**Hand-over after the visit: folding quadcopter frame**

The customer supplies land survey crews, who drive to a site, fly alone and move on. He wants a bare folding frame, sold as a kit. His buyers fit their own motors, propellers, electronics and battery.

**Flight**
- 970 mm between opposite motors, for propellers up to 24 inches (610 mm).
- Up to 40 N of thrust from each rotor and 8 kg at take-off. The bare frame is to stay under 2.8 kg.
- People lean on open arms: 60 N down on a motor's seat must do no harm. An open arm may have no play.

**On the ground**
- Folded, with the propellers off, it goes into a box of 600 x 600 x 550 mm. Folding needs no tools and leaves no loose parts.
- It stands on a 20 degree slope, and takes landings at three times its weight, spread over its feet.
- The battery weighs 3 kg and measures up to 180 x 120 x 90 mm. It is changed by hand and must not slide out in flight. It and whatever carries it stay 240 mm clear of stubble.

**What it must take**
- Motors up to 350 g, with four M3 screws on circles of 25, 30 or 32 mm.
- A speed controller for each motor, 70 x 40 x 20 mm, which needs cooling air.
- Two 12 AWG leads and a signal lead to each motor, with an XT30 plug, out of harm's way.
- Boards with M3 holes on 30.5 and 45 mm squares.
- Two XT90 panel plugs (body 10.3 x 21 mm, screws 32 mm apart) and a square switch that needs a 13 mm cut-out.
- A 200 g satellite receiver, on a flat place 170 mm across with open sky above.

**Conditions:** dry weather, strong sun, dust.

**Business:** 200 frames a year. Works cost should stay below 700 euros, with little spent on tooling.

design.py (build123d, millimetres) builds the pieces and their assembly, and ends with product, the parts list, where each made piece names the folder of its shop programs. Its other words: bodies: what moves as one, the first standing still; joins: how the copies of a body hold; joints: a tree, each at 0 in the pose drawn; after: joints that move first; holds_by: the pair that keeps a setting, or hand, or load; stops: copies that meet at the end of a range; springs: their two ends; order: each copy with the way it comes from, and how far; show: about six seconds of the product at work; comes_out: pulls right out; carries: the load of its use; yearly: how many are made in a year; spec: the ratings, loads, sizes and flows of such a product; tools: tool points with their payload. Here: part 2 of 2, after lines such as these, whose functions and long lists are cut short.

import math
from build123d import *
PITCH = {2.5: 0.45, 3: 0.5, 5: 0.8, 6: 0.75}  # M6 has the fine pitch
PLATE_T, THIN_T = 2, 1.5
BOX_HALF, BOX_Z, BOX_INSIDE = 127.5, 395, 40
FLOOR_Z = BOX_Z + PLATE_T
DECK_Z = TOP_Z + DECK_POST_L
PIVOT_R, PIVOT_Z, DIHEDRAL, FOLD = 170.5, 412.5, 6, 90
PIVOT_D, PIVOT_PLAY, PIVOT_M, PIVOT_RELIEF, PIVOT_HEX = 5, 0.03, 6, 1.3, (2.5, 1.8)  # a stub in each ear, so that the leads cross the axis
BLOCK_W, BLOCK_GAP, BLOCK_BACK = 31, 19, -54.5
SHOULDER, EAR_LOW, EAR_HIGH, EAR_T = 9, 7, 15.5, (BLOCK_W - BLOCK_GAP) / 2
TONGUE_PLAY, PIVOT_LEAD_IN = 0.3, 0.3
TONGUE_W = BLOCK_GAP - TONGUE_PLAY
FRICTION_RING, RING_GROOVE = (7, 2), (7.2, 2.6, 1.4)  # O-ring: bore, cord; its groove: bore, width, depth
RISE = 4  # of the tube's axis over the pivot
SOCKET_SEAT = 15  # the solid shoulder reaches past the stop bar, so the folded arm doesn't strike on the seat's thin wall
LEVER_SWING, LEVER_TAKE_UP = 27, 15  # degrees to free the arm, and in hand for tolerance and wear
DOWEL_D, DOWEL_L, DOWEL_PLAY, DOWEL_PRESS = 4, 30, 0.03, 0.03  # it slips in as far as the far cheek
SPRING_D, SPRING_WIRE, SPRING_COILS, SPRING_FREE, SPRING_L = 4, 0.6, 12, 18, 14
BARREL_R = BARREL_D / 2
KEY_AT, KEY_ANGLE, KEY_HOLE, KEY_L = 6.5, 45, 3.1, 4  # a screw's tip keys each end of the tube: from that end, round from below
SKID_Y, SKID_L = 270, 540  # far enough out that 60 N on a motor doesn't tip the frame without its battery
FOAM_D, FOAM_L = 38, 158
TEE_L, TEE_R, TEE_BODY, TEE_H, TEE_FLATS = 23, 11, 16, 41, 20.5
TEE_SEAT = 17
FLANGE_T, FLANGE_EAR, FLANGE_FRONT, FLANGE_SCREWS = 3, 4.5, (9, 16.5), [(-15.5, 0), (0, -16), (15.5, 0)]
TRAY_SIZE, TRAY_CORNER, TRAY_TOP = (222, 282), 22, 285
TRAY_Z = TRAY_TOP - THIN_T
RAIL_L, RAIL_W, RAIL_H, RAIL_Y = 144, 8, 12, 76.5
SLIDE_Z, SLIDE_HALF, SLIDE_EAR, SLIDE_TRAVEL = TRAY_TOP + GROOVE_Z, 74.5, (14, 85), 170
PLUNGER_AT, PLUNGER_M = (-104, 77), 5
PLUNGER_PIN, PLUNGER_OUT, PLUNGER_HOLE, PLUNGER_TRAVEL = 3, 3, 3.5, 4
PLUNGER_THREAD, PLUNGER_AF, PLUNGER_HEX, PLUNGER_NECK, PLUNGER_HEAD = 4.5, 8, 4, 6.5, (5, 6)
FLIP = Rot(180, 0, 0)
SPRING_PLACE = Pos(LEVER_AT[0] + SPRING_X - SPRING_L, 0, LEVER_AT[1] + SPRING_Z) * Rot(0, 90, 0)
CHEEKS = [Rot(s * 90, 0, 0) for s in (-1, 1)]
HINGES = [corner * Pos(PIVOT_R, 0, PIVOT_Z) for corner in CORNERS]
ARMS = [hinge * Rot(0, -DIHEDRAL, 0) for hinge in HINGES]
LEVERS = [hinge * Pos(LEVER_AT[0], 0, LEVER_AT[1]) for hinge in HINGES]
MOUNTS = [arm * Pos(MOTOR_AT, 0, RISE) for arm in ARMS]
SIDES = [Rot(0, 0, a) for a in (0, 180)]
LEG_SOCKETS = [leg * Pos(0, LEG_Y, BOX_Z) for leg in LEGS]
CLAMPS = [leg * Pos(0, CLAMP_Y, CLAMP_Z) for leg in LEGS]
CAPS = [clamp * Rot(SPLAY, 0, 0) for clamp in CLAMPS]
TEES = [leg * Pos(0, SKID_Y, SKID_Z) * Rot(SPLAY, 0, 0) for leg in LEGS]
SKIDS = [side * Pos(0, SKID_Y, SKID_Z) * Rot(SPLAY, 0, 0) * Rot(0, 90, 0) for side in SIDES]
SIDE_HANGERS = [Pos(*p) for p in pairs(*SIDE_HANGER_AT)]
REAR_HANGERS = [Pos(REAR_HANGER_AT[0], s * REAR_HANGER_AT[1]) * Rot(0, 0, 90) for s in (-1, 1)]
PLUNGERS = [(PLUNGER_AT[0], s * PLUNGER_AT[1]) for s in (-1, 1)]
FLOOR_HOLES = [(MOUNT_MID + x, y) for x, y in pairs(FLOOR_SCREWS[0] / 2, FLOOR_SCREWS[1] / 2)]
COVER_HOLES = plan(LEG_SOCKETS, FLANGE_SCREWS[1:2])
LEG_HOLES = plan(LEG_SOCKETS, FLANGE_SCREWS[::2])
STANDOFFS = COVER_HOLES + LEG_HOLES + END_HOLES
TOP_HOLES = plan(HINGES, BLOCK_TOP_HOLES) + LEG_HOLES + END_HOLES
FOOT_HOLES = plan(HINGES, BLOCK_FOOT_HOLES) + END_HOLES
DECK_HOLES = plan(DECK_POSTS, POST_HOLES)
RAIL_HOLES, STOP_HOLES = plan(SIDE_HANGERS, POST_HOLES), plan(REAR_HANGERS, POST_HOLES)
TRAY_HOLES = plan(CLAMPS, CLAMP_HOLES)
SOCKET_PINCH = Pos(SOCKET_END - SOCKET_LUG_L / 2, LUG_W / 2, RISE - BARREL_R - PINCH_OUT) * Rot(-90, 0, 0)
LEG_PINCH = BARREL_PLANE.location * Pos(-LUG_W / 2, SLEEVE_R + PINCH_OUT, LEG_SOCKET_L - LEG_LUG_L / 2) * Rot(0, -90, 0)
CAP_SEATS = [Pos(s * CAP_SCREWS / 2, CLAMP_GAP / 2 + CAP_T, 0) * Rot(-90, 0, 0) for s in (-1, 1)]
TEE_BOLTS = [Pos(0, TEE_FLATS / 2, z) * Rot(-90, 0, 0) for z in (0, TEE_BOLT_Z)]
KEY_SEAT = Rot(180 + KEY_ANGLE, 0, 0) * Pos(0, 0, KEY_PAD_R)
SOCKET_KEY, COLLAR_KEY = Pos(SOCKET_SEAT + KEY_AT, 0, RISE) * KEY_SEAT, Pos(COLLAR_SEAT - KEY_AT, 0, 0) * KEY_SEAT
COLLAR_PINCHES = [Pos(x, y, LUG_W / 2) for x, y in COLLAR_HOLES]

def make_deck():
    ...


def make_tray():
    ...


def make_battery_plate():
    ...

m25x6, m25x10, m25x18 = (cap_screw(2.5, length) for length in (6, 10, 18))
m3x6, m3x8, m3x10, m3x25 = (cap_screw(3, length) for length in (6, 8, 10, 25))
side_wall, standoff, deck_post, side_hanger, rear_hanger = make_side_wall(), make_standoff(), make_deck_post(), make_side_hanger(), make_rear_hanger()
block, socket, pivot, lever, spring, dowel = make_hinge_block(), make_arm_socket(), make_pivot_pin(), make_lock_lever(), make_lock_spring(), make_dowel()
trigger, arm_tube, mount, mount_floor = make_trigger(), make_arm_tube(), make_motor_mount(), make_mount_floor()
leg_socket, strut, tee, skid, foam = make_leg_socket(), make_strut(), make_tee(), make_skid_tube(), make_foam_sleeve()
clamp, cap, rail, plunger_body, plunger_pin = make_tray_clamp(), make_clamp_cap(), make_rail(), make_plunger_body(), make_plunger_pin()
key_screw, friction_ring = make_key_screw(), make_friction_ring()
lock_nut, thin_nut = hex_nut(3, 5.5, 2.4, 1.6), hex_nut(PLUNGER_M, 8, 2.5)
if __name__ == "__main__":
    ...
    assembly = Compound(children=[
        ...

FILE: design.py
        Pos(0, 0, DECK_Z) * make_deck(),  # Deck-1
        *[Pos(*p, DECK_Z + THIN_T) * m25x6 for p in DECK_HOLES],  # Deck screw
        *[hinge * block for hinge in HINGES],  # Hinge block
        *[arm * socket for arm in ARMS],  # Arm socket
        *[arm * cheek * Pos(0, 0, (BLOCK_GAP / 2 + TONGUE_W / 2 - RING_GROOVE[2]) / 2) * friction_ring for arm in ARMS for cheek in CHEEKS],  # Friction ring
        *[hinge * cheek * Pos(0, 0, BLOCK_W / 2) * pivot for hinge in HINGES for cheek in CHEEKS],  # Pivot pin
        *[place * lever for place in LEVERS],  # Lock lever
        *[place * trigger for place in LEVERS],  # Trigger
        *[place * CHEEKS[0] * Pos(0, 0, -DOWEL_L / 2) * dowel for place in LEVERS],  # Lever pin
        *[hinge * SPRING_PLACE * spring for hinge in HINGES],  # Lock spring
        *[arm * SOCKET_PINCH * m3x10 for arm in ARMS],  # Socket screw
        *[arm * Pos(SOCKET_SEAT, 0, RISE) * Rot(0, 90, KEY_ANGLE) * arm_tube for arm in ARMS],  # Arm tube
        *[place * mount for place in MOUNTS],  # Motor mount
        *[seat * key_screw for arm, place in zip(ARMS, MOUNTS) for seat in (arm * SOCKET_KEY, place * COLLAR_KEY)],  # Key screw
        *[place * seat * m25x10 for place in MOUNTS for seat in COLLAR_PINCHES],  # Collar screw
        *[place * Pos(0, 0, -BARREL_R) * mount_floor for place in MOUNTS],  # Mount floor
        *[place * Pos(*p, -BARREL_R) * FLIP * m25x6 for place in MOUNTS for p in FLOOR_HOLES],  # Floor screw
        *[place * leg_socket for place in LEG_SOCKETS],  # Leg socket
        *[Pos(*p, BOX_Z - FLANGE_T) * FLIP * m3x10 for p in COVER_HOLES + LEG_HOLES],  # Flange screw
        *[place * LEG_PINCH * m3x10 for place in LEG_SOCKETS],  # Leg screw
        *[place * Pos(0, 0, TEE_SEAT) * strut for place in TEES],  # Strut
        *[place * tee for place in TEES],  # Tee
        *[place * TEE_BOLTS[0] * m3x25 for place in TEES],  # Tee screw
        *[place * TEE_BOLTS[0] * Pos(0, 0, -TEE_FLATS) * FLIP * lock_nut for place in TEES],  # Tee nut
        *[place * TEE_BOLTS[1] * m3x25 for place in TEES],  # Strut bolt
        *[place * TEE_BOLTS[1] * Pos(0, 0, -TEE_FLATS) * FLIP * lock_nut for place in TEES],  # Strut nut
        *[place * Pos(0, 0, -SKID_L / 2) * skid for place in SKIDS],  # Skid tube
        *[place * end * Pos(0, 0, SKID_L / 2 - FOAM_L) * foam for place in SKIDS for end in (FLIP, Pos())],  # Foam sleeve
        Pos(0, 0, TRAY_Z) * make_tray(),  # Tray-1
        *[place * clamp for place in CLAMPS],  # Tray clamp
        *[place * cap for place in CAPS],  # Clamp cap
        *[place * seat * m25x10 for place in CAPS for seat in CAP_SEATS],  # Cap screw
        *[Pos(*p, TRAY_TOP) * m3x6 for p in TRAY_HOLES],  # Tray screw
        *[side * Pos(0, RAIL_Y, TRAY_TOP) * rail for side in SIDES],  # Rail
        *[place * Pos(0, 0, TRAY_TOP + RAIL_H) * side_hanger for place in SIDE_HANGERS],  # Side hanger
        *[place * Pos(0, 0, TRAY_TOP) * rear_hanger for place in REAR_HANGERS],  # Rear hanger
        *[Pos(*p, TRAY_Z) * FLIP * m25x18 for p in RAIL_HOLES],  # Rail screw
        *[Pos(*p, TRAY_Z) * FLIP * m25x6 for p in STOP_HOLES],  # Stop screw
        *[Pos(*p, FLOOR_Z) * m25x6 for p in RAIL_HOLES + STOP_HOLES],  # Hanger screw
        Pos(0, 0, SLIDE_Z) * make_battery_plate(),  # Battery plate-1
        *[Pos(*p, SLIDE_Z + PLATE_T) * plunger_body for p in PLUNGERS],  # Plunger body
        *[Pos(*p, SLIDE_Z + PLATE_T) * plunger_pin for p in PLUNGERS],  # Plunger pin
        *[Pos(*p, SLIDE_Z) * FLIP * thin_nut for p in PLUNGERS],  # Plunger nut
    ])


def at(place, *point):
    return [round(v, 4) for v in (place * Pos(*point)).position]


def way(place, *direction):
    return [round(v, 6) for v in (place * Pos(*direction)).position - place.position]


def run(name, count, group=0):
    """The names of count copies; group picks the first, second ... set of that many."""
    return [f"{name}-{group * count + k + 1}" for k in range(count)]


def put(names, direction=None, travel=30):
    step = {"put": [names] if isinstance(names, str) else names}
    return step | {"from": direction, "travel": travel} if direction else step


def hinge_steps(k):
    hinge, arm, n = HINGES[k], ARMS[k], k + 1
    sides, out = [way(hinge, 0, s, 0) for s in (1, -1)], way(hinge, 1, 0, 0)
    return [
        {"group": f"socket {n}", "steps": [put(f"Arm socket-{n}"), *[put(name, side, 10) for name, side in zip(run("Friction ring", 2, k), sides)]]},
        {"group": f"lever {n}", "steps": [put(f"Lock lever-{n}"), put(f"Trigger-{n}", ABOVE, 12)]},
        {"group": f"hinge {n}", "steps": [
            put(f"Hinge block-{n}"), put(f"Lock spring-{n}", out, 50), put(f"@lever {n}", out, 40), put(f"Lever pin-{n}", sides[0], 40),
            put(f"@socket {n}", way(arm, 1, 0, 0), 35), *[put(name, side, 15) for name, side in zip(run("Pivot pin", 2, k), sides)]]}]


def arm_steps(k):
    arm, n = ARMS[k], k + 1
    keys = [put(name, way(arm * KEY_SEAT, 0, 0, 1), 10) for name in run("Key screw", 2, k)]
    return [
        put(f"Arm tube-{n}", way(arm, 1, 0, 0), 50), keys[0], put(f"Socket screw-{n}", way(arm, 0, 1, 0), 20),
        put(f"Motor mount-{n}", way(arm, 1, 0, 0), 50), keys[1], put(run("Collar screw", 4, k), way(arm, 0, 0, 1), 20),
        put(f"Mount floor-{n}", way(arm, 0, 0, -1), 20), put(run("Floor screw", 4, k), way(arm, 0, 0, -1), 20)]


def gear_steps(k):
    down, out, inward = (way(TEES[2 * k], *direction) for direction in ((0, 0, -1), (0, 1, 0), (0, -1, 0)))
    ends = [way(SIDES[k], s, 0, 0) for s in (-1, 1)]
    return [
        put(run("Strut", 2, k), down, 160),
        {"group": f"skid {k + 1}", "steps": [
            put(f"Skid tube-{k + 1}"), *[put(name, end, 250) for piece in ("Tee", "Foam sleeve") for name, end in zip(run(piece, 2, k), ends)]]},
        put(f"@skid {k + 1}", down, 40),
        put(run("Strut bolt", 2, k) + run("Tee screw", 2, k), out, 35), put(run("Strut nut", 2, k) + run("Tee nut", 2, k), inward, 15),
        put(run("Leg screw", 2, k), ends[1], 20), put(run("Clamp cap", 2, k), out, 20), put(run("Cap screw", 4, k), out, 20)]


ABOVE, BELOW, FRONT = [0, 0, 1], [0, 0, -1], [-1, 0, 0]
PHENOLIC = {"material": "phenolic laminate", "finish": "#26282c plastic"}
CARBON = {"material": "carbon fibre laminate", "finish": "#26282c plastic"}  # at least 60 GPa along the tube
BLACK = {"material": "aluminium 6061-T6", "finish": "#1b1b1f anodised aluminium"}
RED = {"material": "aluminium 6061-T6", "finish": "#c8141e anodised aluminium"}
MADE = {
    **dict.fromkeys(["Bottom plate", "Top plate", "Side wall", "Connector wall", "Deck", "Tray", "Battery plate", "Mount floor", "Strut", "Skid tube"], PHENOLIC),
    "Arm tube": CARBON,
    **dict.fromkeys(["Arm socket", "Motor mount", "Leg socket", "Tee", "Tray clamp", "Clamp cap", "Rail", "Deck post", "Side hanger", "Rear hanger"], BLACK),
    "Trigger": RED, "Standoff": RED,
    "Lock lever": {"material": "stainless steel 420", "finish": "blackened steel"},  # the bar is bought quenched and tempered, as is the pivot pins'
    "Pivot pin": {"material": "stainless steel 420", "finish": "stainless steel",
                  "threads": [{"male": True, "d": PIVOT_M, "pitch": PITCH[PIVOT_M], "from": [0, 0, -PIVOT_RELIEF], "to": [0, 0, TONGUE_PLAY / 2 - EAR_T]}]},
    "Hinge block": BLACK | {"threads": [{"male": False, "d": PIVOT_M, "pitch": PITCH[PIVOT_M], "from": [0, s * BLOCK_W / 2, 0], "to": [0, s * BLOCK_GAP / 2, 0]} for s in (-1, 1)]},
    "Lock spring": {"material": "stainless steel 304", "finish": "stainless steel"},
    "Cover": {"material": "ASA", "finish": "black plastic"},
    "Foam sleeve": {"material": "foam", "finish": "#22252b foam"}}
# The frame shakes in flight: screws, pivot pins and the plungers' nuts go in with medium thread lock, except at the ASA cover and the nylon nuts.
# Pinch screws take 0.6 N m (M3) and 0.3 N m (M2.5), and the tees' bolts 0.3 N m, so as not to crush the tubes. The hinges run dry.
SCREWS = {
    "ISO4762 M2.5x6": ["Post screw", "Deck screw", "Floor screw", "Stop screw", "Hanger screw"], "ISO4762 M2.5x10": ["Collar screw", "Cap screw"], "ISO4762 M2.5x18": ["Rail screw"],
    "ISO4762 M3x6": ["Tray screw"], "ISO4762 M3x8": ["Top screw", "Bottom screw", "Cover screw"], "ISO4762 M3x10": ["Socket screw", "Flange screw", "Leg screw"],
    "ISO7380 M3x4": ["Key screw"], "ISO4762 M3x25": ["Tee screw", "Strut bolt"], "ISO10511 M3": ["Tee nut", "Strut nut"]}
PLUNGER = "ring-pull index plunger M5, pin 3, travel 4, stainless"
FOUR, TWO = (1, 2, 3, 4), (1, 2)

product = {
    "name": "Folding carbon quadcopter frame, mm",
    "yearly": 200,
    "pieces": {
        **{name: {"folder": name.lower().replace(" ", "_"), **kind} for name, kind in MADE.items()},
        **{name: {"bought": size, "finish": "blackened steel"} for size, names in SCREWS.items() for name in names},
        "Lever pin": {"bought": "hardened dowel pin 4 m6 x 30, ISO 8734 type C1", "material": "stainless steel 420", "finish": "stainless steel", "grams": 2.9},
        "Friction ring": {"bought": "ORING 7x2", "material": "rubber EPDM", "finish": "black rubber"},
        "Plunger body": {"bought": PLUNGER, "material": "stainless steel 303", "finish": "stainless steel", "grams": 2.5,
                         "threads": [{"male": True, "d": PLUNGER_M, "pitch": PITCH[PLUNGER_M], "from": [0, 0, 0], "to": [0, 0, -PLUNGER_THREAD]}]},
        "Plunger pin": {"bought": PLUNGER, "material": "stainless steel 303", "finish": "stainless steel", "grams": 2.5},
        "Plunger nut": {"bought": "ISO4035 M5", "finish": "stainless steel"}},
    "bodies": {
        "frame": ["Bottom plate-1"],
        **{f"arm {n}": [f"{piece}-{n}" for piece in ("Arm socket", "Socket screw", "Arm tube", "Motor mount", "Mount floor")]
           + run("Friction ring", 2, n - 1) + run("Key screw", 2, n - 1) + run("Collar screw", 4, n - 1) + run("Floor screw", 4, n - 1) for n in FOUR},
        **{f"lever {n}": [f"Lock lever-{n}", f"Trigger-{n}"] for n in FOUR},
        "battery plate": ["Battery plate-1", *run("Plunger body", 2), *run("Plunger nut", 2)],
        **{f"ring pin {n}": [f"Plunger pin-{n}"] for n in TWO}},
    "joins": [
        *[[f"{a}-{n}", f"{b}-{n}", "clamp"] for n in FOUR for a, b in (("Arm socket", "Arm tube"), ("Motor mount", "Arm tube"), ("Leg socket", "Strut"), ("Tray clamp", "Strut"), ("Tee", "Strut"))],
        *[[f"Foam sleeve-{n}", f"Skid tube-{(n + 1) // 2}", "press"] for n in FOUR],
        *[[f"Trigger-{n}", f"Lock lever-{n}", "glue"] for n in FOUR],  # the pin and the foot's flat sole carry the finger's force; epoxy fills its play
        *[[f"Lever pin-{n}", f"Hinge block-{n}", "press"] for n in FOUR]],
    "joints": [
        # The lever holds the open arm, and the friction rings the folded one; a rising arm pushes the lever aside with no finger on the trigger
        *[{"name": f"fold {n}", "type": "hinge", "on": "frame", "moves": f"arm {n}", "at": at(hinge, 0, 0, 0), "axis": way(hinge, 0, 1, 0), "range": [0, FOLD],
           "after": {f"lock {n}": LEVER_SWING}, "holds_by": [f"Lock lever-{n}", f"Arm socket-{n}"]} for n, hinge in zip(FOUR, HINGES)],
        *[{"name": f"lock {n}", "type": "hinge", "on": "frame", "moves": f"lever {n}", "at": at(place, 0, 0, 0), "axis": way(place, 0, 1, 0), "range": [-LEVER_TAKE_UP, LEVER_SWING],
           "after": {f"fold {n}": FOLD}}
          for n, place in zip(FOUR, LEVERS)],
        {"name": "battery slide", "type": "slide", "on": "frame", "moves": "battery plate", "at": [0, 0, SLIDE_Z], "axis": FRONT, "range": [0, SLIDE_TRAVEL], "comes_out": True,
         "after": {f"ring {n}": PLUNGER_TRAVEL for n in TWO}, "holds_by": ["Plunger pin-1", "Rail-2"]},
        *[{"name": f"ring {n}", "type": "slide", "on": "battery plate", "moves": f"ring pin {n}", "at": [*p, SLIDE_Z], "axis": ABOVE, "range": [0, PLUNGER_TRAVEL]}
          for n, p in zip(TWO, PLUNGERS)]],
    "stops": [
        *[{"joint": f"fold {n}", "at": end, "between": [f"Arm socket-{n}", f"Hinge block-{n}"]} for n in FOUR for end in (0, FOLD)],
        *[{"joint": f"lock {n}", "at": end, "between": [f"{piece}-{n}", f"Hinge block-{n}"]} for n in FOUR for end, piece in ((-LEVER_TAKE_UP, "Trigger"), (LEVER_SWING, "Lock lever"))],
        {"joint": "battery slide", "at": 0, "between": ["Battery plate-1", "Rear hanger-1"]}],
    "springs": [{"copy": f"Lock spring-{n}", "from": ["frame", at(hinge * SPRING_PLACE, 0, 0, 0)], "to": [f"lever {n}", at(hinge * SPRING_PLACE, 0, 0, SPRING_L)]}
                for n, hinge in zip(FOUR, HINGES)],
    "order": [
        *[step for k in range(4) for step in hinge_steps(k)],
        put("Bottom plate-1"), *[put(f"@hinge {n}", ABOVE, 60) for n in FOUR], put(run("Standoff", len(STANDOFFS)), ABOVE, 60),
        put(run("Bottom screw", len(FOOT_HOLES)), BELOW, 15), put(run("Leg socket", 4), BELOW), put(run("Flange screw", 12), BELOW, 15),
        {"group": "tray", "steps": [
            put("Tray-1"), put(run("Tray clamp", 4), BELOW), put(run("Tray screw", 8), ABOVE, 15), put(run("Rail", 2), ABOVE),
            put(run("Side hanger", 4) + run("Rear hanger", 2), ABOVE), put(run("Rail screw", 8) + run("Stop screw", 4), BELOW, 25)]},
        put("@tray", BELOW, 60), put(run("Hanger screw", 12), ABOVE, 60),
        # A band round the box holds the walls upright against the hinge blocks while the lid goes on
        put(run("Side wall", 3) + ["Connector wall-1"], ABOVE, 60),
        {"group": "lid", "steps": [put("Top plate-1"), put(run("Deck post", 4), ABOVE), put(run("Post screw", 8), BELOW, 15)]},
        put("@lid", ABOVE, 40), put(run("Top screw", len(TOP_HOLES)), ABOVE, 15),
        put("Cover-1", ABOVE, 60), put(run("Cover screw", 4), ABOVE, 15), put("Deck-1", ABOVE), put(run("Deck screw", 8), ABOVE, 15),
        *[step for k in range(2) for step in gear_steps(k)],
        *[step for k in range(4) for step in arm_steps(k)],
        put("Battery plate-1", FRONT, 220),
        put(run("Plunger nut", 2), FRONT, 20), *[put([f"Plunger body-{n}", f"Plunger pin-{n}"], ABOVE, 20) for n in TWO]],
    "show": [
        {"move": {f"lock {n}": LEVER_SWING for n in FOUR}, "seconds": 0.4},
        {"move": {f"fold {n}": FOLD for n in FOUR}, "seconds": 1.5},
        {"move": {f"ring {n}": PLUNGER_TRAVEL for n in TWO}, "seconds": 0.3},
        {"move": {"battery slide": 120}, "seconds": 0.9},
        {"move": {"battery slide": 0}, "seconds": 0.9},
        {"move": {f"ring {n}": 0 for n in TWO}, "seconds": 0.3},
        {"move": {f"fold {n}": 0 for n in FOUR}, "seconds": 1.5},
        {"move": {f"lock {n}": 0 for n in FOUR}, "seconds": 0.3}],
    "carries": [{"on": ["Battery plate-1"], "newtons": 30}],
    "tools": [{"on": "Battery plate-1", "at": [0, 0, SLIDE_Z + PLATE_T], "payload_kg": 3}],
    "spec": {"grams": 2500,
             "use": "drone, outdoor",
             "loads": [{"on": "Motor mount-1", "newtons": newtons, "way": direction, "at": at(MOUNTS[0], 0, 0, BARREL_R)} for newtons, direction in ((40, ABOVE), (60, BELOW))]},
}
